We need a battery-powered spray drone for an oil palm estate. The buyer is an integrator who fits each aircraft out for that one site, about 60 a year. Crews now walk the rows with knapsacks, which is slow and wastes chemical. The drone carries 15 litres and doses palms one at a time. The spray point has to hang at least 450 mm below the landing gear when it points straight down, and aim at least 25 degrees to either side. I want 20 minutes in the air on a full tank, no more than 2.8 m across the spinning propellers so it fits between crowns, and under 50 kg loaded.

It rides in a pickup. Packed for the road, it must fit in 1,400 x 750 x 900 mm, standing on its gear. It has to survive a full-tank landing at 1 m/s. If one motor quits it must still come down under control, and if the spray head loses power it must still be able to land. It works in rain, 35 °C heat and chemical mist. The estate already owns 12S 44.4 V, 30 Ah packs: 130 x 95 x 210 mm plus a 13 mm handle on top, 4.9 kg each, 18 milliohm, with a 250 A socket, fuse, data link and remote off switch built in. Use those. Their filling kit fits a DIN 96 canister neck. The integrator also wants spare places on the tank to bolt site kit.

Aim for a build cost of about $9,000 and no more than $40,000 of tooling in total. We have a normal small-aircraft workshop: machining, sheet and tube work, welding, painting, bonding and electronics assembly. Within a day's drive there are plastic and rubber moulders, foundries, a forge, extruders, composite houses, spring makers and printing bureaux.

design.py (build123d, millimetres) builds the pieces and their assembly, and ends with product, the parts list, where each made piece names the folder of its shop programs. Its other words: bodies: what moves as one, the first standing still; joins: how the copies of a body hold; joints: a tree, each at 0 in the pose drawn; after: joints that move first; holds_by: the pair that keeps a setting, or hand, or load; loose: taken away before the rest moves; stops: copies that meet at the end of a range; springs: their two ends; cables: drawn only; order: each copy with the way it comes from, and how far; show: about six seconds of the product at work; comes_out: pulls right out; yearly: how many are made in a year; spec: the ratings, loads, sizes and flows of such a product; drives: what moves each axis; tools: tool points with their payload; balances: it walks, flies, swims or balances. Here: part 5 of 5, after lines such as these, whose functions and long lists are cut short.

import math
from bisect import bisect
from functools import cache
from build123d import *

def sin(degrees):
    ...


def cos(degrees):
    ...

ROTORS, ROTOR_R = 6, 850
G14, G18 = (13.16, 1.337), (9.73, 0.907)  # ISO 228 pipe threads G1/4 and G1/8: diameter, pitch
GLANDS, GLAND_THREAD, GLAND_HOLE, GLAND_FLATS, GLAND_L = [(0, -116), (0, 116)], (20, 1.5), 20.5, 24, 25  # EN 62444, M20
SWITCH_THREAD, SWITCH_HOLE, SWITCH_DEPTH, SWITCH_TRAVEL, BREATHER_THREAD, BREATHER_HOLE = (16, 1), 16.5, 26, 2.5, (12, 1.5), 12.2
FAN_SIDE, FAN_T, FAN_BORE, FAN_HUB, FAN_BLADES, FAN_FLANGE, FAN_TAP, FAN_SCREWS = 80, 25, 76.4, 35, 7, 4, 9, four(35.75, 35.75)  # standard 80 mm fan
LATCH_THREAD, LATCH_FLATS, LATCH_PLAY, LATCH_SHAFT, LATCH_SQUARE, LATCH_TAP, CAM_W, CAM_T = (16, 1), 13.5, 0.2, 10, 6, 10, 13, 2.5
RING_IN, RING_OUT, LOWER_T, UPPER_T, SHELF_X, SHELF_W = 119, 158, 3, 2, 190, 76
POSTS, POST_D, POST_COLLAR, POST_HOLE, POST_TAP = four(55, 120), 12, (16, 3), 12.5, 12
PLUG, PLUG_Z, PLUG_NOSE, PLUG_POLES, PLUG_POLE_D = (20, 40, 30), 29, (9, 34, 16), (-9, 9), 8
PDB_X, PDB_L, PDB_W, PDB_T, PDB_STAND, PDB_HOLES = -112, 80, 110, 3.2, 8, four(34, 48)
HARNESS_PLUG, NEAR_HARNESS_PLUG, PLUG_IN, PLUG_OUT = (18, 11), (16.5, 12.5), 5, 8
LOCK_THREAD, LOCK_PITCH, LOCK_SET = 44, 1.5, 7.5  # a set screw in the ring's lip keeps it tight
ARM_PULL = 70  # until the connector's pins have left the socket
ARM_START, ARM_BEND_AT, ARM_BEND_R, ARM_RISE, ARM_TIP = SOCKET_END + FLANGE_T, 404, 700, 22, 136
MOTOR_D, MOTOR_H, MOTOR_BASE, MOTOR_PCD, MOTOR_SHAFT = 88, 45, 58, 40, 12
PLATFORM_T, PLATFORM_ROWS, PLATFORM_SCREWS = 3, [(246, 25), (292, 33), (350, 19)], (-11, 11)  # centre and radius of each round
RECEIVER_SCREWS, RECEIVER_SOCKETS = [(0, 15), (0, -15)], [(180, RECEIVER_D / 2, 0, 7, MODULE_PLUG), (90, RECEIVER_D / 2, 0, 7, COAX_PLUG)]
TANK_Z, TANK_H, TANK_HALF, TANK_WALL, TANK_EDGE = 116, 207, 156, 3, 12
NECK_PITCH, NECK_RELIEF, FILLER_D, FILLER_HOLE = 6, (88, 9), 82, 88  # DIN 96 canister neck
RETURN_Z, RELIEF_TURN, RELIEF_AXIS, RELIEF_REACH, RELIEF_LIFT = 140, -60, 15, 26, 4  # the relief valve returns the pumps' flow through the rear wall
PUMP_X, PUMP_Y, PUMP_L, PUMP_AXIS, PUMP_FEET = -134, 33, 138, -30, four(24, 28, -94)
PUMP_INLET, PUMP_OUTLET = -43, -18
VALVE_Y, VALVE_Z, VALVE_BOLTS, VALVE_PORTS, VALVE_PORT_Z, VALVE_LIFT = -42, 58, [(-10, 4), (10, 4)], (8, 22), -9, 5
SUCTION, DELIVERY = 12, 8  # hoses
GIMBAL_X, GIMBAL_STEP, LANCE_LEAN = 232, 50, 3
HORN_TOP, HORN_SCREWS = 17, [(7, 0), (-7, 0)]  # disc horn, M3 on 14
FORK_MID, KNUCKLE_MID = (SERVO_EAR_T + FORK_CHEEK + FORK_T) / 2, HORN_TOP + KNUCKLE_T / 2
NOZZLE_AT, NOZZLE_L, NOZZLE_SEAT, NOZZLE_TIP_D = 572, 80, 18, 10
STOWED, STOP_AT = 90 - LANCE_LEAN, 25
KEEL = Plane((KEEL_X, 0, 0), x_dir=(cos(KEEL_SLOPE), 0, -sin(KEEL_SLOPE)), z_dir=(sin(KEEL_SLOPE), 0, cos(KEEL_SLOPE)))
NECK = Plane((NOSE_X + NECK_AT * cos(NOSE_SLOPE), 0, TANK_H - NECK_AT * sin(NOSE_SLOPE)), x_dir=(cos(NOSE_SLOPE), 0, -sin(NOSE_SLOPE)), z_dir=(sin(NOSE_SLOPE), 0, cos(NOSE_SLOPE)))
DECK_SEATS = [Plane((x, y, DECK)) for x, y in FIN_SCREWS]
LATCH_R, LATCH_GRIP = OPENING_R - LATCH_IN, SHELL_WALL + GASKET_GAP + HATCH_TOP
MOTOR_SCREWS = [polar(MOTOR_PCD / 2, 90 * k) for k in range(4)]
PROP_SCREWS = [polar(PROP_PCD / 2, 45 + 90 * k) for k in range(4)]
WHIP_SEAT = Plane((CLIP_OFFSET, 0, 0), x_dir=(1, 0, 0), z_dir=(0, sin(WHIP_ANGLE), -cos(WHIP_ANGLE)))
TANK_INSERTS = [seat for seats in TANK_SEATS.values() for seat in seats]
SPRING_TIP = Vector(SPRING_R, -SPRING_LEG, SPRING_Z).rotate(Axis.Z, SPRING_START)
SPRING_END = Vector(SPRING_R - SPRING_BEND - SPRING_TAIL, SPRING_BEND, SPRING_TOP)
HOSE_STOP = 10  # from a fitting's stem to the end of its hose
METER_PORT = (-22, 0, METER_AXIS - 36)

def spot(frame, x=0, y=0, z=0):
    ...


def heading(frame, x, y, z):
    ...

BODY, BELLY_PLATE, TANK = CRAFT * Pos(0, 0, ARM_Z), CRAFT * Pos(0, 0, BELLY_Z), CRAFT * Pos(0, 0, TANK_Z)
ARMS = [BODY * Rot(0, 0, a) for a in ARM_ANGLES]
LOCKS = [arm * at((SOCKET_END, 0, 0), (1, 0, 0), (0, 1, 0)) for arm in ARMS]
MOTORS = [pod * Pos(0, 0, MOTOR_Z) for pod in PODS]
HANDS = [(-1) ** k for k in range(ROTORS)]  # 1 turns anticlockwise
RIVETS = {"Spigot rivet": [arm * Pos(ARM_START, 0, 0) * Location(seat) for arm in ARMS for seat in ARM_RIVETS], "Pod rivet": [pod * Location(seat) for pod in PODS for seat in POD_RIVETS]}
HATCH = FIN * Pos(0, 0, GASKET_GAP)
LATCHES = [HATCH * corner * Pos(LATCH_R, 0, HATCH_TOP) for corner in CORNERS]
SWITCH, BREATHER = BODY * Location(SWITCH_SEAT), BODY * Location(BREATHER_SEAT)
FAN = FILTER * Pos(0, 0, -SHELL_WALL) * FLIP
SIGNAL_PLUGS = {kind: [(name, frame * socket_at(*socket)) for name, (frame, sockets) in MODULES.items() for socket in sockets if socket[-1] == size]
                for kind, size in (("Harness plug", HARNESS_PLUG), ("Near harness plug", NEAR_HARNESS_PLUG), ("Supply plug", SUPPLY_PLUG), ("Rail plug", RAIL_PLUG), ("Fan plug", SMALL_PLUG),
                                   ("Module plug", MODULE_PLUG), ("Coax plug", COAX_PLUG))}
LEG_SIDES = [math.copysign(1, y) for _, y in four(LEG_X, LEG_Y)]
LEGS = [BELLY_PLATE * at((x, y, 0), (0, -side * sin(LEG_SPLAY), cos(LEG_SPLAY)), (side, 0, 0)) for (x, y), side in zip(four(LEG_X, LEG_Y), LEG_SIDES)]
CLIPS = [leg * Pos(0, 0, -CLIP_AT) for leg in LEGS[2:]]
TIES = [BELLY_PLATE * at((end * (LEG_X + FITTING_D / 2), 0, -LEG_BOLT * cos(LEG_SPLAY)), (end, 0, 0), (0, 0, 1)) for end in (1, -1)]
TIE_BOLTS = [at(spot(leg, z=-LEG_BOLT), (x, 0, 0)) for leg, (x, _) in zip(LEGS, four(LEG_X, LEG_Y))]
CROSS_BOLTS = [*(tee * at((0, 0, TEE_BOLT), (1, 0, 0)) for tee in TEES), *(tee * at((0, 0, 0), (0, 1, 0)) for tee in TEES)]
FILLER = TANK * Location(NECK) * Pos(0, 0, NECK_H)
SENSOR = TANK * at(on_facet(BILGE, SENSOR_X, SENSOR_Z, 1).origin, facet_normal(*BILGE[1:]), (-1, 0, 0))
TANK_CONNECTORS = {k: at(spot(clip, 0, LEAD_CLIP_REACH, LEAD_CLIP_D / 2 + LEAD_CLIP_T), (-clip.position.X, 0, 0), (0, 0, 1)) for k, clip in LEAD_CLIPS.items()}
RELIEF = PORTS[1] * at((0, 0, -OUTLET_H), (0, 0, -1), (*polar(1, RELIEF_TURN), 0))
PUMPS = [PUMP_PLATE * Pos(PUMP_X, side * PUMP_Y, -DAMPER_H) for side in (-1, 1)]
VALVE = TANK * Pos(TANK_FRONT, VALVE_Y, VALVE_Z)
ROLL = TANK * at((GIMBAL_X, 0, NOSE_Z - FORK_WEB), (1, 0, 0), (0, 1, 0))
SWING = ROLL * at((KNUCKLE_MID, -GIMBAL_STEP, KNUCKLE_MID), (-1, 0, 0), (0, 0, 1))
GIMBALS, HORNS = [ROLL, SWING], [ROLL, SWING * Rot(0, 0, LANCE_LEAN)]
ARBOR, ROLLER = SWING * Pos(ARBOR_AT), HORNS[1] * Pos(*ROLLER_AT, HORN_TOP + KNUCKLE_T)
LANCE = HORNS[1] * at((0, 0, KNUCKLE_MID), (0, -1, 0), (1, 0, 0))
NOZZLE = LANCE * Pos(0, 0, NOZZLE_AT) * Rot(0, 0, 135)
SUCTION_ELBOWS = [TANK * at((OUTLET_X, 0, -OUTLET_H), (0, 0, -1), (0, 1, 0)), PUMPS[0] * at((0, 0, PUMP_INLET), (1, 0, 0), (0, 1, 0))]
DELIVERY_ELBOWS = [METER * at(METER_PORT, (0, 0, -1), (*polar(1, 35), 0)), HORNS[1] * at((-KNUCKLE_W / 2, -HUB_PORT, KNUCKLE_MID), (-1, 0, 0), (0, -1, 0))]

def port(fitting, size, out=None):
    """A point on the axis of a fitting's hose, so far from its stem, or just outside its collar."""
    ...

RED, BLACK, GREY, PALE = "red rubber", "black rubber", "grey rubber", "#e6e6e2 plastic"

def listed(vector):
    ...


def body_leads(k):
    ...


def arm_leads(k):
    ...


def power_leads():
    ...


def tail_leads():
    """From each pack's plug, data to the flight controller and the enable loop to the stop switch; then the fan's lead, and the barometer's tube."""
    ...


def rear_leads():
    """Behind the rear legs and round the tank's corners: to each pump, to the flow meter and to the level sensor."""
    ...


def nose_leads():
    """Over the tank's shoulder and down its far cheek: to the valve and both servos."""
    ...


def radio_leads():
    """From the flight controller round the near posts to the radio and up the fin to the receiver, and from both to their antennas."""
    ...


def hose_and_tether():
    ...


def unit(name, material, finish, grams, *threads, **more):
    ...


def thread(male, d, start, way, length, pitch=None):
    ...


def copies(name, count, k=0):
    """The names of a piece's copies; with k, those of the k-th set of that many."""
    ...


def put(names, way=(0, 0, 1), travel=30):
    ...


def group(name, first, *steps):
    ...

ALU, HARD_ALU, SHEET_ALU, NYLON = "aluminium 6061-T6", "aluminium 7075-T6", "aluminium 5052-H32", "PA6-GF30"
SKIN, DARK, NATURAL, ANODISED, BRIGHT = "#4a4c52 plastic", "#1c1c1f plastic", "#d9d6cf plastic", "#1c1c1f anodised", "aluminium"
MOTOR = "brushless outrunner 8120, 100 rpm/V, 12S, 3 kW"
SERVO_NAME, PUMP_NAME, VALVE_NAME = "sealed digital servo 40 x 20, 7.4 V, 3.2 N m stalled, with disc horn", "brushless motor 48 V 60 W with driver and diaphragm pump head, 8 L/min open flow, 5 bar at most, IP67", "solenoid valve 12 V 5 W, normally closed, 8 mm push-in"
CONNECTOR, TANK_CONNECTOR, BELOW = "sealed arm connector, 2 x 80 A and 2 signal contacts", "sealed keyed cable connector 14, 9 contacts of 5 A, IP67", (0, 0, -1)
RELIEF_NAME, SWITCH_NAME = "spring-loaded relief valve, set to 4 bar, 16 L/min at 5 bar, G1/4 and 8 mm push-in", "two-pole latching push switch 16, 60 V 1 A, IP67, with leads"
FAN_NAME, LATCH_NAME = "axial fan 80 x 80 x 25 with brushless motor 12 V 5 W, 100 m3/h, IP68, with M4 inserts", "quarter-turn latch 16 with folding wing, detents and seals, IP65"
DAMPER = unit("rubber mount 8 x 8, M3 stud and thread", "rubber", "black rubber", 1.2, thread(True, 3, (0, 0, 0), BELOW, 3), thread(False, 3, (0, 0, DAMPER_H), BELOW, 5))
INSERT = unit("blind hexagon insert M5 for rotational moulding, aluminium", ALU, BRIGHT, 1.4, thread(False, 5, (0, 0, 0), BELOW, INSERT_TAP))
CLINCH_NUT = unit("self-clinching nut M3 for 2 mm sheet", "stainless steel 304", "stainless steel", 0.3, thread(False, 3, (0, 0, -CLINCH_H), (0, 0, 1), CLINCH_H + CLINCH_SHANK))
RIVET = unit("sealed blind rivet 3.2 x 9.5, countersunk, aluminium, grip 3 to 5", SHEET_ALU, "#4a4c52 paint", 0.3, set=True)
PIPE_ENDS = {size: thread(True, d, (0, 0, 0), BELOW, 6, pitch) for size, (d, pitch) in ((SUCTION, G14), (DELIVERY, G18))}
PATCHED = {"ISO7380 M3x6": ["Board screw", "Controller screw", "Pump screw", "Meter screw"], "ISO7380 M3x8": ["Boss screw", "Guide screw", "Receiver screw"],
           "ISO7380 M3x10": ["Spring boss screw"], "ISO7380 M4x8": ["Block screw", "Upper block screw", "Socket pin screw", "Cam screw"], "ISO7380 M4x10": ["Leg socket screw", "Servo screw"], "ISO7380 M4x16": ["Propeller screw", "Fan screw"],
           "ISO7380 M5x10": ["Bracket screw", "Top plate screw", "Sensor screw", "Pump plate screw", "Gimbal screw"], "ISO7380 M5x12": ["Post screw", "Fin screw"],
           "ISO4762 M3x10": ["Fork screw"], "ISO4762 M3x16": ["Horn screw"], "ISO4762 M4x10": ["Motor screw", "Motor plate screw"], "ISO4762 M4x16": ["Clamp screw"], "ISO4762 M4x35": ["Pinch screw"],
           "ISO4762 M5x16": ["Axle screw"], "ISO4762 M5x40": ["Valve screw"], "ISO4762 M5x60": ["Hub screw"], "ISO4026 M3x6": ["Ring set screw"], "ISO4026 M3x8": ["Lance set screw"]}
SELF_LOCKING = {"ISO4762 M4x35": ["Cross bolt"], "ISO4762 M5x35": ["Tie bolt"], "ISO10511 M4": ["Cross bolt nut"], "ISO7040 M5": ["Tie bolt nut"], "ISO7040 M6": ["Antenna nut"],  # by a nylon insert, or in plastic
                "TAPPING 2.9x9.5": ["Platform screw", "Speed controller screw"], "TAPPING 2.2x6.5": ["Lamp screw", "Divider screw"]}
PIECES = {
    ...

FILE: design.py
    "Motor base": unit(MOTOR, ALU, ANODISED, 70, *(thread(False, 4, (x, y, 0), (0, 0, 1), 7) for x, y in MOTOR_SCREWS)),
    "Motor stator": unit(MOTOR, "electrical steel M270-35A", "steel", 250),
    "Motor winding": unit(MOTOR, "copper", "copper", 135),
    "Motor bearing": unit(MOTOR, "bearing steel 100Cr6", "steel", 6),
    "Motor bell": unit(MOTOR, ALU, ANODISED, 150, *(thread(False, 4, (x, y, MOTOR_H), BELOW, 9) for x, y in PROP_SCREWS)),
    "Motor magnets": unit(MOTOR, "steel", "steel", 63),
    "Propeller CCW": unit("carbon-epoxy propeller 30 x 10.9 inch, anticlockwise, balanced", "carbon-epoxy", DARK, 105),
    "Propeller CW": unit("carbon-epoxy propeller 30 x 10.9 inch, clockwise, balanced", "carbon-epoxy", DARK, 105),
    "Speed controller": unit("brushless speed controller 12S 80 A, potted, with sealed sockets, telemetry and 12 V lamp output", ALU, ANODISED, 90),
    "Pod plug": unit("sealed keyed angled plug, 2 x 80 A and 2 signal contacts", "PA6", "orange plastic", 7),
    "Phase plug": unit("sealed keyed motor plug, 3 x 80 A", "PA6", "yellow plastic", 5),
    "Arm receptacle": unit(CONNECTOR + ", receptacle", "PA6", "orange plastic", 22),
    "Arm plug": unit(CONNECTOR + ", plug", "PA6", "orange plastic", 20),
    "Battery": unit("solid-state lithium pack 12S 44.4 V 30 Ah, 10 C, 18 milliohm, with handle, fuse, thermistor, and protection board with CAN and remote output switch", "ABS", "#2b3a55 plastic", 4900),
    "Battery plug": unit("angled keyed anti-spark battery plug, 2 x 250 A and 4 signal contacts", "PA6", "orange plastic", 45),
    "Battery strap": unit("hook-and-loop strap 20 wide", "fabric", "black fabric", 7),
    "Arm outlet": unit("XT90 socket and plug, 90 A", "PA6", "yellow plastic", 15),
    "Fused outlet": unit("XT30 socket and plug, 15 A", "PA6", "yellow plastic", 2),
    "Flight controller": unit("flight controller 5 V 3 W with inertial sensors, barometer, two CAN ports, servo, valve and fan outputs", ALU, ANODISED, 60),
    "Power module": unit("power module 12S to 5 V 3 A, 7.4 V 8 A and 12 V 2 A, with voltage sense", ALU, "red paint", 45),
    "RTK receiver": unit("sealed RTK satellite receiver 5 V 1 W with compass", "ABS", DARK, 40, *(thread(False, 3, (x, y, 0), (0, 0, 1), 6) for x, y in RECEIVER_SCREWS)),
    "Radio": unit("2.4 GHz control and telemetry radio 5 V 1.5 W", ALU, "blue paint", 40),
    "Harness plug": unit("keyed latching plug, 26 contacts of 5 A", "PA6", DARK, 4),
    "Near harness plug": unit("keyed latching plug, 24 contacts of 5 A", "PA6", DARK, 4),
    "Supply plug": unit("XT30 plug, 15 A", "PA6", "yellow plastic", 1),
    "Rail plug": unit("keyed latching plug, 8 contacts of 5 A", "PA6", "red plastic", 1),
    "Module plug": unit("keyed latching plug, 6 contacts of 1 A", "PA6", DARK, 1),
    **{name: unit("sealed keyed latching plug, 3 contacts of 1 A", "PA6", "white plastic", 0.4) for name in ("Fan plug", "Lamp plug")},
    "Coax plug": unit("snap-on coaxial plug MCX", "brass", "brass", 1.5),
    **{f"{place} {half}": unit(f"{TANK_CONNECTOR}, key {code}, {half}", "PA6", DARK, 5) for place, code in (("Tank", "A"), ("Nose", "B")) for half in ("socket", "plug")},
    "Fan frame": unit(FAN_NAME, "PBT-GF30", DARK, 48, *(thread(False, 4, (x, y, 0), (0, 0, 1), FAN_TAP) for x, y in FAN_SCREWS)),
    "Fan rotor": unit(FAN_NAME, "PBT-GF30", DARK, 30),
    "Fan filter": unit("fan filter 80 with grille, water-repellent mat and seal, IP55", "ABS", DARK, 18),
    "Latch housing": unit(LATCH_NAME, NYLON, DARK, 4.5, thread(True, LATCH_THREAD[0], (0, 0, 0), BELOW, LATCH_GRIP - LATCH_PLAY, LATCH_THREAD[1])),
    "Latch wing": unit(LATCH_NAME, NYLON, DARK, 6.5, thread(False, 4, (0, 0, LATCH_PLAY - LATCH_GRIP - CAM_T), (0, 0, 1), LATCH_TAP - LATCH_PLAY)),
    "Latch nut": unit("panel nut M16 x 1", "brass", "brass", 2.3, thread(False, LATCH_THREAD[0], (0, 0, 0), (0, 0, 1), 2.5, LATCH_THREAD[1])),
    "Latch cam": unit("flat cam 47 for a quarter-turn latch, stainless", "stainless steel 304", "stainless steel", 11),
    "Stop switch": unit(SWITCH_NAME, ALU, ANODISED, 9, thread(True, SWITCH_THREAD[0], (0, 0, 0), BELOW, 15, SWITCH_THREAD[1])),
    "Stop button": unit(SWITCH_NAME, ALU, "red paint", 1),
    "Switch nut": unit("panel nut M16 x 1", "brass", "brass", 2, thread(False, SWITCH_THREAD[0], (0, 0, 0), (0, 0, 1), 3, SWITCH_THREAD[1])),
    "Breather": unit("membrane vent M12 x 1.5 with face seal and port for a tube of 4, IP67", "PA6", DARK, 2, thread(True, BREATHER_THREAD[0], (0, 0, 0), BELOW, 10, BREATHER_THREAD[1])),
    "Breather nut": unit("gland lock nut M12 x 1.5", "PA6", DARK, 0.8, thread(False, BREATHER_THREAD[0], (0, 0, 0), (0, 0, 1), 5, BREATHER_THREAD[1])),
    "GNSS antenna": unit("helix GNSS antenna 24 x 80, M6 stud", "ABS", DARK, 30, thread(True, 6, (0, 0, 0), BELOW, PLATFORM_T + 8)),
    "Rod antenna": unit("2.4 GHz rod antenna, M6 stud", "ABS", DARK, 14, thread(True, 6, (0, 0, 0), (0, 0, 1), 20)),
    "Whip antenna": unit("2.4 GHz whip antenna", "ABS", DARK, 7),
    "Controller damper": DAMPER,
    "Pump damper": DAMPER,
    "Grommet": unit("rubber cable grommet, bore 3, for a hole of 7 in a wall of 3", "rubber", "black rubber", 0.4, flexible=True),
    "Gland": unit("cable gland M20 x 1.5 with face seal and a slit insert 6 x 3", "PA6", DARK, 9, thread(True, GLAND_THREAD[0], (0, 0, 0), (0, 0, 1), 7, GLAND_THREAD[1])),
    "Gland nut": unit("gland lock nut M20 x 1.5", "brass", "brass", 4.6, thread(False, GLAND_THREAD[0], (0, 0, 0), (0, 0, 1), 3, GLAND_THREAD[1])),
    "Lead clip": unit("rubber-lined P-clip 14, M5, stainless", "stainless steel 304", "black rubber", 6),
    "Clinch nut": CLINCH_NUT,
    "Guide nut": CLINCH_NUT,
    "Spigot rivet": RIVET,
    "Pod rivet": RIVET,
    "Compression limiter": unit("knurled, flanged compression limiter for M4, 6 x 4", "stainless steel 304", "stainless steel", 0.7),
    "Board standoff": unit("hexagon standoff M3 x 8, female-female", "brass", "brass", 1.6, thread(False, 3, (0, 0, 0), (0, 0, 1), PDB_STAND)),
    "Deck insert": INSERT,
    "Tank insert": INSERT,
    "Skid cap": unit("rubber tube plug for 18 x 1.5, head 30", "rubber", "black rubber", 7),
    "Side strap": unit("webbing 25 wide", "fabric", "#a9a9a6 fabric", 10),
    "Nose strap": unit("webbing 42 wide", "fabric", "#2c2c34 fabric", 9),
    "Tank cap": unit("vented canister cap DIN 96", "HDPE", DARK, 75),
    "Outlet filter": unit("suction filter 10 x 38, with collar", "PP", "white plastic", 1),
    "Level sensor": unit("non-contact liquid level sensor 5 V 5 mA", "ABS", DARK, 12),
    "Pump": unit(PUMP_NAME, ALU, DARK, 560, *(thread(False, d, (0, 0, z), (-1, 0, 0), 10, pitch) for z, (d, pitch) in ((PUMP_INLET, G14), (PUMP_OUTLET, G18)))),
    "Pump rotor": unit(PUMP_NAME, "steel", "steel", 140),
    "Flow meter": unit("turbine flow meter 5 V 15 mA, 0.3 to 10 L/min", "acetal (POM)", "white plastic", 40, thread(False, G18[0], METER_PORT, (0, 0, 1), 8, G18[1])),
    "Valve body": unit(VALVE_NAME, "acetal (POM)", "#c9a21e plastic", 36),
    "Valve coil": unit(VALVE_NAME, "PA6", "#4a2410 plastic", 55),
    "Valve plunger": unit(VALVE_NAME, "stainless steel 430", "steel", 5),
    "Relief valve": unit(RELIEF_NAME, "PP", DARK, 26, PIPE_ENDS[SUCTION]),
    "Relief poppet": unit(RELIEF_NAME, "stainless steel 316", "stainless steel", 5),
    "Suction elbow": unit("push-in elbow G1/4 x 12", "acetal (POM)", DARK, 22, PIPE_ENDS[SUCTION]),
    "Suction tee": unit("push-in tee G1/4 x 12", "acetal (POM)", DARK, 30, PIPE_ENDS[SUCTION]),
    "Delivery elbow": unit("push-in elbow G1/8 x 8", "acetal (POM)", DARK, 10, PIPE_ENDS[DELIVERY]),
    "Delivery tee": unit("push-in tee G1/8 x 8", "acetal (POM)", DARK, 14, PIPE_ENDS[DELIVERY]),
    **{name: unit(f"polyurethane hose {d} x {d - 3}", "TPU", PALE, grams, tube=d)
       for name, d, grams in (("Suction hose", SUCTION, 17), ("Suction link", SUCTION, 3), ("Delivery link", DELIVERY, 2), ("Meter hose", DELIVERY, 5), ("Valve hose", DELIVERY, 20),
                              ("Bypass hose", DELIVERY, 12))},
    "Servo case": unit(SERVO_NAME, ALU, DARK, 63.8),
    "Servo horn": unit(SERVO_NAME, ALU, BRIGHT, 3, *(thread(False, 3, (x, y, HORN_TOP), BELOW, 3) for x, y in HORN_SCREWS)),
    "Axle spacer": unit("spacer sleeve 5.2 x 8 x 4", "stainless steel 304", "stainless steel", 0.9),
    "Lance support": unit("support sleeve for tube 8 x 1, 14 long", "stainless steel 316", "stainless steel", 1.4),
    "Roller pin": unit("shoulder screw 5 x 20, M4, stainless with locking patch", "stainless steel 304", "stainless steel", 5.6, thread(True, 4, (0, 0, 0), BELOW, 8)),
    "Roller": unit("plain bush 5 x 8 x 20", "acetal (POM)", "white plastic", 0.8),
    "Nozzle": unit("full-cone spray nozzle with anti-drip valve, 8 mm push-in", "acetal (POM)", DARK, 32),
    "Arm key": {"bought": "ISO2338 5x8"},
    **{name: {"bought": "ISO2338 3x8"} for name in ("Code key", "Plug pin", "Receptacle pin")},
    "Circlip": unit("shaft circlip DIN 471 20 x 1.2, stainless", "stainless spring steel 301", "stainless steel", 1.3, flexible=True),
    "Stow stop": {"bought": "FOOT 10x6"},
    "Spigot O-ring": {"bought": "ORING 32x1.5"},
    "Bearing inner ring": {"bought": "BEARING 625"},
    "Bearing outer ring": {"bought": "BEARING 625"},
    **{name: {"bought": f"{size} stainless with locking patch"} for size, names in PATCHED.items() for name in names},
    **{name: {"bought": f"{size} stainless"} for size, names in SELF_LOCKING.items() for name in names}}


def propeller_name(k):
    return f"Propeller {'CW' if k % 2 else 'CCW'}-{k // 2 + 1}"


def handed(name, k):
    """The copy of a socket or spigot on arm k."""
    return f"{name}{' CW' if k % 2 else ''}-{k // 2 + 1}"


def riveted(name, k):
    return [put(copy, heading(RIVETS[name][2 * k + n], 0, 0, 1), 15) for n, copy in enumerate(copies(name, 2, k))]


def socket_steps(k):
    """A socket gets its seal and its connector on the bench, and goes in through a stub."""
    n, out = k + 1, heading(LOCKS[k], 0, 0, 1)
    return [group(f"socket {n}", handed("Arm socket", k), put(f"Stub gasket-{n}", -out, 220), put(f"Arm receptacle-{n}", out, 90), put(f"Receptacle pin-{n}", travel=12)), put(f"@socket {n}", out, 220)]


def arm_steps(k):
    """One arm, built on the bench with its pod."""
    n, out, tip = k + 1, heading(LOCKS[k], 0, 0, 1), heading(ARMS[k], cos(ARM_RISE), 0, sin(ARM_RISE))
    motor = [f"Motor {part}-{n}" for part in ("base", "stator", "winding", "bell", "magnets")] + copies("Motor bearing", 2, k)
    return group(f"arm {n}", f"Arm-{n}", put(f"Lock ring-{n}", -out), put(f"Ring set screw-{n}", travel=10),
                 group(f"spigot {n}", handed("Arm spigot", k), put(f"Arm key-{n}"), put(f"Code key-{n}", heading(LOCKS[k], HANDS[k], 0, 0), 12), put(f"Spigot O-ring-{n}", -out),
                       put(f"Arm plug-{n}", -out), put(f"Plug pin-{n}", travel=12)),
                 put(f"@spigot {n}", -out, 80), *riveted("Spigot rivet", k), put(f"Arm bung-{n}", tip, 15),
                 group(f"pod {n}", f"Pod-{n}", put(copies("Compression limiter", 4, k), BELOW, 40)), put(f"@pod {n}", tip, 60), *riveted("Pod rivet", k),
                 put(f"Lamp lens-{n}", BELOW), put(f"Lamp board-{n}", travel=60), put(copies("Lamp screw", 2, k), travel=60),
                 put(f"Speed controller-{n}", travel=60), put(copies("Speed controller screw", 2, k), travel=60),
                 put(f"Pod plug-{n}", travel=60), led_in(f"Lamp plug-{n}", out * (PLUG_IN + 1), (0, 0, 60)), put(f"Phase plug-{n}", travel=60),
                 group(f"motor {n}", motor, put(f"Motor plate-{n}", BELOW), put(copies("Motor screw", 4, k), BELOW)), put(f"@motor {n}", travel=50),
                 put(copies("Motor plate screw", 4, k), BELOW, 50), put(f"Cowl-{n}"))


def gimbal_steps(k, block, boss, screw):
    """A block goes on the servo's horn, and the bearing closes the fork. It is pressed into the spring's boss from the pilot's side."""
    n, axis = k + 1, heading(GIMBALS[k], 0, 0, 1)
    return [put(block, heading(GIMBALS[k], 0, -1, 0), 40), put(copies("Horn screw", 2, k), axis), put(f"Axle spacer-{n}", axis, 15),
            group(f"bearing {n}", boss, put([f"Bearing outer ring-{n}", f"Bearing inner ring-{n}"], axis * (-1) ** k, 10)), put(f"@bearing {n}", axis, 15),
            put(copies(screw, 2), axis, 70), put(f"Axle screw-{n}", axis, 70)]


def fork_group(k, *more):
    back = heading(GIMBALS[k], 0, 0, -1)
    return group(f"fork {k + 1}", f"Gimbal fork-{k + 1}", put(copies("Clinch nut", 2, k), back, 8), put([f"Servo case-{k + 1}", f"Servo horn-{k + 1}"], back),
                 put(copies("Nut plate", 2, k), -back, 10), put(copies("Servo screw", 4, k), back), *more)


def led_in(copy, *moves):
    return {"put": [copy], "path": [listed(Vector(move)) for move in moves]}


def plug_step(copy, name, place):
    """A plug between the rings comes down through their bore, or past the side of the tail's shelf."""
    way, y = heading(place, 1, 0, 0), place.position.Y
    if name in ("Power module-1", "RTK receiver-1"):
        return put(copy, way, PLUG_IN + 1)
    if name == "Flight controller-1" and way.X < 0:
        return led_in(copy, way * (PLUG_IN + 1), (0, math.copysign(SHELF_W / 2 + 10, y) - y, 0), (0, 0, 100))
    return led_in(copy, way * 30, (0, 0, 100))


def bolted(name, axes, numbers):
    ways = {n: heading(axes[n], 0, 0, 1) for n in numbers}
    return [step for n, way in ways.items() for step in (put(f"{name}-{n + 1}", way, 40), put(f"{name} nut-{n + 1}", -way, 30))]


UNDER_KEEL, ALONG_KEEL, DOWN_LANCE = -KEEL.z_dir, KEEL.x_dir, heading(LANCE, 0, 0, 1)
DOWN_LEGS = [heading(leg, 0, 0, -1) for leg in LEGS]
SHELL_MOULDING, TANK_MOULDING = ["Body shell-1", *copies("Deck insert", len(DECK_SEATS))], ["Tank-1", *copies("Tank insert", len(TANK_INSERTS))]  # each leaves its mould with the inserts locked in
PLUGGED = [(f"{kind}-{n + 1}", name, place) for kind, plugs in SIGNAL_PLUGS.items() for n, (name, place) in enumerate(plugs)]
OUT_OF_TAIL, SWING_AXIS = heading(SWITCH, 0, 0, 1), heading(SWING, 0, 0, 1)
BRACKETS = ["Tank bracket left-1", "Tank bracket right-1", "Tank bracket left-2", "Tank bracket right-2"]
CONNECTED = {half: [f"Nose {half}-1", *copies(f"Tank {half}", 2)] for half in ("socket", "plug")}

ORDER = [
    {"put": ["Belly plate-1"]}, put(copies("Leg socket", 4), BELOW), put(copies("Leg socket screw", 16)), put("Rod antenna-1", BELOW), put("Antenna nut-2"), put(copies("Floor seal", 4)),
    group("shell", SHELL_MOULDING, put(copies("Gland", 2), BELOW, 15), put(copies("Gland nut", 2), travel=15), put("Grommet-1", travel=10),
          put(["Stop switch-1", "Stop button-1"], OUT_OF_TAIL, 35), put("Switch nut-1", -OUT_OF_TAIL), put("Breather-1", OUT_OF_TAIL, 15), put("Breather nut-1", -OUT_OF_TAIL, 15),
          put(["Fan frame-1", "Fan rotor-1"], -OUT_OF_TAIL, 60), put("Fan filter-1", OUT_OF_TAIL, 15), put(copies("Fan screw", 4), OUT_OF_TAIL),
          put("Fin-1"), put(copies("Fin screw", 2)), put("Platform-1"), put(copies("Platform screw", 2)), put("RTK receiver-1"), put(copies("Receiver screw", 2), BELOW, 12),
          put("GNSS antenna-1"), put("Antenna nut-1", BELOW, 10)),
    put("@shell"), put(copies("Floor seal", 4, 1), travel=240),
    group("tray", "Battery tray-1", put(copies("Board standoff", 4)), put(copies("Board screw", 4), BELOW), put("Distribution board-1"), put(copies("Board screw", 4, 1)),
          put(copies("Arm outlet", 6) + copies("Fused outlet", 3)), put("Pack divider-1"), put(copies("Divider screw", 3), BELOW), put("Exhaust mat-1", BELOW)),
    put("@tray", travel=240), put(copies("Post", 4), travel=240), put(copies("Post screw", 4), BELOW),
    group("hub", "Lower ring-1", put(copies("Socket block", 6)), put(copies("Block screw", 24), BELOW), put(copies("Controller damper", 4)), put("Flight controller-1"), put(copies("Controller screw", 4)),
          put("Module pad-2"), put("Radio-1"),
          group("upper ring", "Upper ring-1", put(copies("Guide nut", 4), BELOW, 8), put("Module pad-1"), put("Power module-1")),
          put("@upper ring"), put(copies("Upper block screw", 12))),
    put("@hub", travel=100), *(put(f"Post spacer-{n + 1}", (-x, -y, 0)) for n, (x, y) in enumerate(POSTS)), put(copies("Hub screw", 4), travel=70),
    *(step for k in range(ROTORS) for step in socket_steps(k)), put(copies("Socket pin screw", 6)), put(copies("Pinch screw", 12), travel=45),
    *(plug_step(*plugged) for plugged in PLUGGED), put(copies("Pack guide", 2), travel=220), put(copies("Guide screw", 4)),

    *(put(f"Leg-{k + 1}", DOWN_LEGS[k], 70) for k in range(4)), *(put(f"Leg tie-{k + 1}", heading(tie, 0, 0, 1)) for k, tie in enumerate(TIES)), *bolted("Tie bolt", TIE_BOLTS, range(4)),
    *(step for k in range(2) for step in (put(f"Antenna clip-{k + 1}", DOWN_LEGS[k + 2], 350), put(f"Whip antenna-{k + 1}", heading(CLIPS[k] * Location(WHIP_SEAT), 0, 0, 1)))),
    *(put(f"Tank clamp-{k + 1}", DOWN_LEGS[k], 270) for k in range(4)),
    group("tank", TANK_MOULDING,
          put("Filler neck-1", NECK.z_dir), put("Outlet-1", BELOW), put("Outlet-2", (-1, 0, 0)), put("Outlet filter-1", BELOW, 50), put("Suction elbow-1", BELOW),
          put(["Relief valve-1", "Relief poppet-1"], (-1, 0, 0)),
          *(step for k, side in enumerate(LEG_SIDES) for step in (put(BRACKETS[k], (0, side, 0)), put(copies("Bracket screw", 2, k), (0, side, 0)))),
          put(["Side strap-1", "Nose strap-1"], travel=100), put("Top plate-1"), put(copies("Lead clip", 3)),
          *(put(name, heading(place, 0, 0, 1)) for name, place in zip(CONNECTED["socket"], TANK_CONNECTORS.values())), put(copies("Top plate screw", 4)),
          put("Level sensor-1", heading(SENSOR, 0, 0, 1)), put("Sensor screw-1", heading(SENSOR, 0, 0, 1)),
          put("Strainer-1", NECK.z_dir, 60), group("cap", "Tank cap-1", put("Cap seal-1", -NECK.z_dir)), {**put("@cap", NECK.z_dir, 40), "lead": NECK_PITCH, "at": listed(FILLER.position)},
          put("Pump plate-1", UNDER_KEEL), put(copies("Pump plate screw", 4), UNDER_KEEL), put(copies("Pump damper", 8), UNDER_KEEL),
          group("pumps", ["Pump-1", "Pump rotor-1"], put(["Suction elbow-2", "Delivery tee-1"], ALONG_KEEL), put(["Suction link-1", "Delivery link-1"], (0, 1, 0)),
                group("far pump", ["Pump-2", "Pump rotor-2"], put(["Suction tee-1", "Delivery tee-2"], ALONG_KEEL)), put("@far pump", (0, 1, 0), 40)),
          put("@pumps", UNDER_KEEL), put(copies("Pump screw", 8), UNDER_KEEL, 60),
          put("Flow meter-1", UNDER_KEEL), put(copies("Meter screw", 2), UNDER_KEEL, 10), put("Delivery elbow-1", UNDER_KEEL),
          put(["Valve body-1", "Valve coil-1", "Valve plunger-1"], (1, 0, 0)), put(copies("Valve screw", 2), (1, 0, 0), 45),
          {"put": ["Suction hose-1", "Meter hose-1", "Valve hose-1", "Bypass hose-1"], "in_place": "threaded"},
          fork_group(0, *gimbal_steps(0, "Roll block-1", "Bearing boss-1", "Boss screw")), put("@fork 1", (1, 0, -0.05), 100), put(copies("Gimbal screw", 4), BELOW, 40),
          fork_group(1, put("Stow stop-1", BELOW)), put("@fork 2", BELOW), put(copies("Fork screw", 2), BELOW, 40),
          group("lance hub", "Lance hub-1", put("Delivery elbow-2", heading(DELIVERY_ELBOWS[1], 0, 0, 1))), *gimbal_steps(1, "@lance hub", "Spring boss-1", "Spring boss screw"),
          put("Return spring-1", SWING_AXIS, 70), put("Circlip-1", SWING_AXIS, 8), group("roller", "Roller pin-1", put("Roller-1", -SWING_AXIS)), put("@roller", SWING_AXIS)),
    put("@tank", BELOW, 320), put(copies("Clamp screw", 8), (-1, 0, 0), 20), *(put(name, heading(place, 0, 0, 1), 45) for name, place in zip(CONNECTED["plug"], TANK_CONNECTORS.values())),
    *(put(f"Skid tee-{k + 1}", DOWN_LEGS[k], 50) for k in range(4)), *bolted("Cross bolt", CROSS_BOLTS, range(4)),
    put(copies("Skid", 2), (1, 0, 0), 410), *bolted("Cross bolt", CROSS_BOLTS, range(4, 8)),
    *(step for k, way in enumerate((1, -1)) for step in (put(copies("Skid sleeve", 2, k), (way, 0, 0), 190), put(copies("Skid cap", 2, k), (way, 0, 0)))),
    group("lance", "Lance-1", put("Lance support-1", -DOWN_LANCE)), put("@lance", DOWN_LANCE),
    put("Lance set screw-1", heading(LANCE, 1, 0, 0)), put("Lance sleeve-1", DOWN_LANCE, 190), put("Lance sleeve-2", DOWN_LANCE, 110), put("Nozzle-1", DOWN_LANCE),

    *(step for k, lock in enumerate(LOCKS) for step in (arm_steps(k), put(f"@arm {k + 1}", heading(lock, 0, 0, 1), 90))),
    put(copies("Battery", 2), travel=240), {"put": copies("Battery strap", 2), "in_place": "threaded"}, *(led_in(name, (-PLUG_NOSE[0] - 0.5, 0, 0), (0, 0, 50)) for name in copies("Battery plug", 2)),
    group("hatch", "Hatch-1", put("Hatch gasket-1", BELOW), put(copies("Latch pad", 4), BELOW), *(put([f"Latch housing-{n}", f"Latch wing-{n}"]) for n in range(1, 5)),
          *(put(copies(name, 4), BELOW) for name in ("Latch nut", "Latch cam", "Cam screw"))), put("@hatch"),
    put([propeller_name(k) for k in range(ROTORS)]), put(copies("Propeller plate", ROTORS)), put(copies("Propeller screw", 4 * ROTORS))]


def arm_joins(k):
    n, socket, spigot = k + 1, handed("Arm socket", k), handed("Arm spigot", k)
    arm, pod = f"Arm-{n}", f"Pod-{n}"
    return [[socket, f"Socket block-{n}", "clamp"], [f"Arm receptacle-{n}", socket, "glue"], [f"Receptacle pin-{n}", socket, "press"], [f"Arm plug-{n}", spigot, "glue"],
            *([f"{pin}-{n}", spigot, "press"] for pin in ("Arm key", "Code key", "Plug pin")), [spigot, arm, "glue"], [pod, arm, "glue"], [f"Arm bung-{n}", arm, "press"],
            *([rivet, spigot, "stake"] for rivet in copies("Spigot rivet", 2, k)), *([rivet, arm, "stake"] for rivet in copies("Pod rivet", 2, k)),
            *([sleeve, pod, "press"] for sleeve in copies("Compression limiter", 4, k)), [f"Lamp lens-{n}", pod, "glue"], [f"Cowl-{n}", pod, "snap"],
            *([f"{name} plug-{n}", f"Speed controller-{n}", "press"] for name in ("Pod", "Phase", "Lamp"))]  # their latches and seals are left off


JOINS = [
    *(join for k in range(ROTORS) for join in arm_joins(k)),
    *([name, "Distribution board-1", "solder"] for name in copies("Arm outlet", 6) + copies("Fused outlet", 3)),  # only the socket is soldered; it is drawn as one with its plug
    *([pad, name, "glue"] for pad, names in zip(copies("Module pad", 2), (("Upper ring-1", "Power module-1"), ("Lower ring-1", "Radio-1"))) for name in names),
    *([f"Battery plug-{n}", f"Battery-{n}", "press"] for n in (1, 2)),  # sprung contacts hold it, and a hand pulls it out
    *([copy, name, "press"] for copy, name, _ in PLUGGED),  # their latches are left off
    *(join for clip, socket, plug_name in zip(copies("Lead clip", 3), *CONNECTED.values()) for join in ([socket, clip, "clamp"], [plug_name, socket, "press"])),
    *([strap, guide, "tie"] for strap in copies("Battery strap", 2) for guide in copies("Pack guide", 2)),  # each end is folded back and closes by hook and loop
    *([name, "Hatch-1", "glue"] for name in ("Hatch gasket-1", *copies("Latch pad", 4))), ["Exhaust mat-1", "Battery tray-1", "glue"],
    *([name, "Top plate-1", "glue"] for name in ("Side strap-1", "Nose strap-1")),  # the webbing is only pinched under the plate, and its buckles are left off
    *([name, f"Gimbal fork-{n // 2 + 1}", "crimp"] for n, name in enumerate(copies("Clinch nut", 4))),  # pressed in, so that the sheet closes into an undercut of its shank
    *([name, "Upper ring-1", "crimp"] for name in copies("Guide nut", 4)),
    *([f"Tank clamp-{n}", f"Leg-{n}", "clamp"] for n in range(1, 5)),
    *([f"Skid sleeve-{n + 1}", f"Skid-{n % 2 + 1}", "press"] for n in range(4)),
    *([f"Skid cap-{n + 1}", f"Skid-{n % 2 + 1}", "press"] for n in range(4)),  # it holds by ribs that fold in the tube
    *([f"Antenna clip-{n}", name, "glue"] for n in (1, 2) for name in (f"Leg-{n + 2}", f"Whip antenna-{n}")),
    ["Filler neck-1", "Tank-1", "weld"], ["Outlet-1", "Tank-1", "weld"], ["Outlet-2", "Tank-1", "weld"],
    *([name, fitting, "press"] for name, *fittings in (  # each push-in port has a toothed collet and an O-ring, and lets go by its collar
        ("Suction hose-1", "Suction elbow-1", "Suction tee-1"), ("Suction link-1", "Suction elbow-2", "Suction tee-1"), ("Delivery link-1", "Delivery tee-2", "Delivery tee-1"),
        ("Meter hose-1", "Delivery tee-1", "Flow meter-1"), ("Valve hose-1", "Delivery elbow-1", "Valve body-1"), ("Bypass hose-1", "Delivery tee-2", "Relief valve-1"),
        ("Nozzle-1", "Lance-1")) for fitting in fittings),
    ["Bearing outer ring-1", "Bearing boss-1", "press"], ["Bearing outer ring-2", "Spring boss-1", "press"], ["Circlip-1", "Spring boss-1", "snap"], ["Stow stop-1", "Gimbal fork-2", "glue"],
    ["Lance support-1", "Lance-1", "glue"], ["Lance-1", "Lance hub-1", "glue"],  # a sealant; the set screw takes the pull
    *([name, "Lance-1", "press"] for name in copies("Lance sleeve", 2))]


def hinge(name, on, moves, frame, way=(0, 0, 1), **more):
    return {"name": name, "type": "hinge", "on": on, "moves": moves, "at": listed(frame.position), "axis": listed(heading(frame, *way)), **more}


def on_arm(k):
    single = ("Arm", "Arm plug", "Plug pin", "Arm key", "Code key", "Spigot O-ring", "Arm bung", "Pod", "Cowl", "Lamp lens", "Lamp board", "Speed controller", "Motor plate",
              "Pod plug", "Phase plug", "Lamp plug", "Motor base", "Motor stator", "Motor winding")
    pairs, fours = ("Spigot rivet", "Pod rivet", "Lamp screw", "Speed controller screw", "Motor bearing"), ("Compression limiter", "Motor plate screw", "Motor screw")
    return [handed("Arm spigot", k), *(copy for count, names in ((1, single), (2, pairs), (4, fours)) for name in names for copy in copies(name, count, k))]


def arm_joints(k):
    """The ring draws the spigot's flange onto the socket. For transport it is screwed off, and the arm pulls out with its connector."""
    n, line = k + 1, {"at": listed(LOCKS[k].position), "axis": listed(heading(LOCKS[k], 0, 0, 1)), "comes_out": True}
    unscrewed = 360 * (ARM_PULL + 2) / LOCK_PITCH  # the ring is free after nine turns, and then slides along the arm
    return [{"name": f"arm {n}", "type": "slide", "on": "frame", "moves": f"arm {n}", "range": [0, ARM_PULL], "after": {f"lock {n}": unscrewed}, "holds_by": [handed("Arm spigot", k), handed("Arm socket", k)], **line},
            {"name": f"lock {n}", "type": "screw", "on": "frame", "moves": f"lock {n}", "pitch": LOCK_PITCH, "range": [0, unscrewed], "holds_by": [f"Ring set screw-{n}", f"Arm-{n}"], **line}]


def on_horn(k):
    return [f"{name}-{k + 1}" for name in ("Servo horn", "Bearing inner ring", "Axle spacer", "Axle screw")] + copies("Horn screw", 2, k)


def flying(turns, **more):
    return {"move": {**{f"rotor {n}": 360 * turns for n in range(1, ROTORS + 1)}, **more}, "seconds": 1.3, "steady": True}


product = {
    "name": "Spot-spraying hexacopter, 15 litres",
    "yearly": 60,
    "pieces": PIECES,
    "bodies": {
        "frame": ["Belly plate-1"],
        **{f"arm {k + 1}": on_arm(k) for k in range(ROTORS)},
        **{f"lock {n}": [f"Lock ring-{n}", f"Ring set screw-{n}"] for n in range(1, ROTORS + 1)},
        **{f"rotor {k + 1}": [f"Motor bell-{k + 1}", f"Motor magnets-{k + 1}", propeller_name(k), f"Propeller plate-{k + 1}", *copies("Propeller screw", 4, k)] for k in range(ROTORS)},
        **{f"pump {n}": [f"Pump rotor-{n}"] for n in (1, 2)},
        "valve": ["Valve plunger-1"],
        "relief": ["Relief poppet-1"],
        "stop": ["Stop button-1"],
        "fan": ["Fan rotor-1"],
        "cap": ["Tank cap-1", "Cap seal-1"],
        "hatch": ["Hatch-1", "Hatch gasket-1", *(copy for name in ("Latch pad", "Latch housing", "Latch nut") for copy in copies(name, 4))],
        **{f"latch {n}": [f"Latch wing-{n}", f"Latch cam-{n}", f"Cam screw-{n}"] for n in range(1, 5)},
        "roll": ["Roll block-1", *on_horn(0), "Gimbal fork-2", *copies("Fork screw", 2), "Servo case-2", *copies("Servo screw", 4, 1), *copies("Nut plate", 2, 1),
                 *copies("Clinch nut", 2, 1), "Spring boss-1", *copies("Spring boss screw", 2), "Bearing outer ring-2", "Return spring-1", "Circlip-1", "Stow stop-1"],
        "lance": ["Lance hub-1", *on_horn(1), "Roller pin-1", "Roller-1", "Delivery elbow-2", "Lance-1", "Lance support-1", "Lance set screw-1", *copies("Lance sleeve", 2), "Nozzle-1"]},
    "joins": JOINS,

    "joints": [
        *(joint for k in range(ROTORS) for joint in arm_joints(k)),
        *(hinge(f"rotor {k + 1}", f"arm {k + 1}", f"rotor {k + 1}", MOTORS[k], (0, 0, HANDS[k])) for k in range(ROTORS)),
        *(hinge(f"pump {k + 1}", "frame", f"pump {k + 1}", PUMPS[k] * Pos(-PUMP_L / 2, 0, PUMP_AXIS), (1, 0, 0)) for k in range(2)),
        {"name": "valve", "type": "slide", "on": "frame", "moves": "valve", "at": listed(spot(VALVE, 15, 0, 10)), "axis": [0, 0, 1], "range": [0, VALVE_LIFT]},
        {"name": "relief", "type": "slide", "on": "frame", "moves": "relief", "at": listed(spot(RELIEF, z=RELIEF_AXIS)), "axis": listed(heading(RELIEF, -1, 0, 0)), "range": [0, RELIEF_LIFT], "holds_by": "load"},
        {"name": "stop", "type": "slide", "on": "frame", "moves": "stop", "at": listed(SWITCH.position), "axis": listed(-OUT_OF_TAIL), "range": [0, SWITCH_TRAVEL], "holds_by": ["Stop button-1", "Stop switch-1"]},
        hinge("fan", "frame", "fan", FAN * Pos(0, 0, FAN_T / 2)),
        {"name": "cap", "type": "screw", "on": "frame", "moves": "cap", "at": listed(FILLER.position), "axis": listed(NECK.z_dir), "pitch": NECK_PITCH, "range": [0, 4 * 360], "comes_out": True,
         "holds_by": ["Cap seal-1", "Filler neck-1"]},
        {"name": "hatch", "type": "slide", "on": "frame", "moves": "hatch", "at": listed(HATCH.position), "axis": [0, 0, 1], "range": [0, 40], "loose": True, "after": {f"latch {n}": 90 for n in range(1, 5)}},
        *(hinge(f"latch {n}", "hatch", f"latch {n}", place, range=[0, 90], holds_by=[f"Latch wing-{n}", f"Latch housing-{n}"]) for n, place in enumerate(LATCHES, 1)),
        hinge("roll", "frame", "roll", ROLL * Pos(0, 0, KNUCKLE_MID), range=[-30, 30]),
        hinge("swing", "roll", "lance", SWING * Pos(0, 0, KNUCKLE_MID), range=[-20 - LANCE_LEAN, STOWED])],
    "stops": [{"joint": "swing", "at": STOWED, "between": ["Lance hub-1", "Stow stop-1"]}],
    "springs": [{"copy": "Return spring-1", "from": ["roll", listed(spot(ARBOR, *SPRING_END))], "to": ["lance", listed(spot(ARBOR, *SPRING_TIP))]}],
    "drives": [
        *({"joint": f"rotor {n}", "by": [f"Motor base-{n}", f"Motor bell-{n}"], "rated": 3.4, "peak": 6.5, "speed": 24000} for n in range(1, ROTORS + 1)),
        *({"joint": f"pump {n}", "by": [f"Pump-{n}", f"Pump rotor-{n}"], "rated": 0.15, "peak": 0.3, "speed": 21000} for n in (1, 2)),
        {"joint": "valve", "by": ["Valve coil-1", "Valve plunger-1"], "rated": 8, "peak": 10, "speed": 250},
        {"joint": "fan", "by": ["Fan frame-1", "Fan rotor-1"], "rated": 0.006, "peak": 0.012, "speed": 27000},
        *({"joint": name, "by": [f"Servo case-{n}", f"Servo horn-{n}"], "rated": 1.1, "peak": 3.2, "speed": 180} for n, name in ((1, "roll"), (2, "swing")))],
    "tools": [{"on": "Tank-1", "at": listed(spot(TANK, 0, 0, TANK_H / 2)), "payload_kg": 15}, {"on": "Nozzle-1", "at": listed(spot(NOZZLE, z=NOZZLE_L)), "payload_kg": 0.02}],
    "balances": True,
    "cables": [*(cable for k in range(ROTORS) for leads in (body_leads, arm_leads) for cable in leads(k)), *power_leads(), *tail_leads(), *rear_leads(), *nose_leads(), *radio_leads(), *hose_and_tether()],
    "order": ORDER,
    "show": [{"light": True, "seconds": 0.2}, flying(2, swing=STOWED), flying(5, swing=15), flying(8, roll=22, valve=VALVE_LIFT, **{"pump 1": 1080, "pump 2": 1080}),
             flying(11, roll=-22, **{"pump 1": 2160, "pump 2": 2160}), flying(14, roll=0, swing=0, valve=0)],
    "spec": {"grams": 26200,
             "volts": 44.4, "watts": 5300,
             "loads": [{"on": "Motor base-1", "newtons": 150, "way": [0, 0, 1], "at": listed(MOTORS[0].position)}],  # full thrust of one rotor
             "flows": [{"of": "water", "bar": 4, "bore": 3, "in": listed(spot(SUCTION_ELBOWS[0], z=4)), "out": listed(spot(VALVE, VALVE_PORTS[1], 12, VALVE_PORT_Z)), "open": {"valve": VALVE_LIFT}, "shut": {"valve": 0}},
                       {"of": "water", "bar": 4, "bore": 1.5, "in": listed(port(DELIVERY_ELBOWS[1], DELIVERY, HOSE_STOP + 2)), "out": listed(spot(NOZZLE, z=NOZZLE_L - 1))}]}}
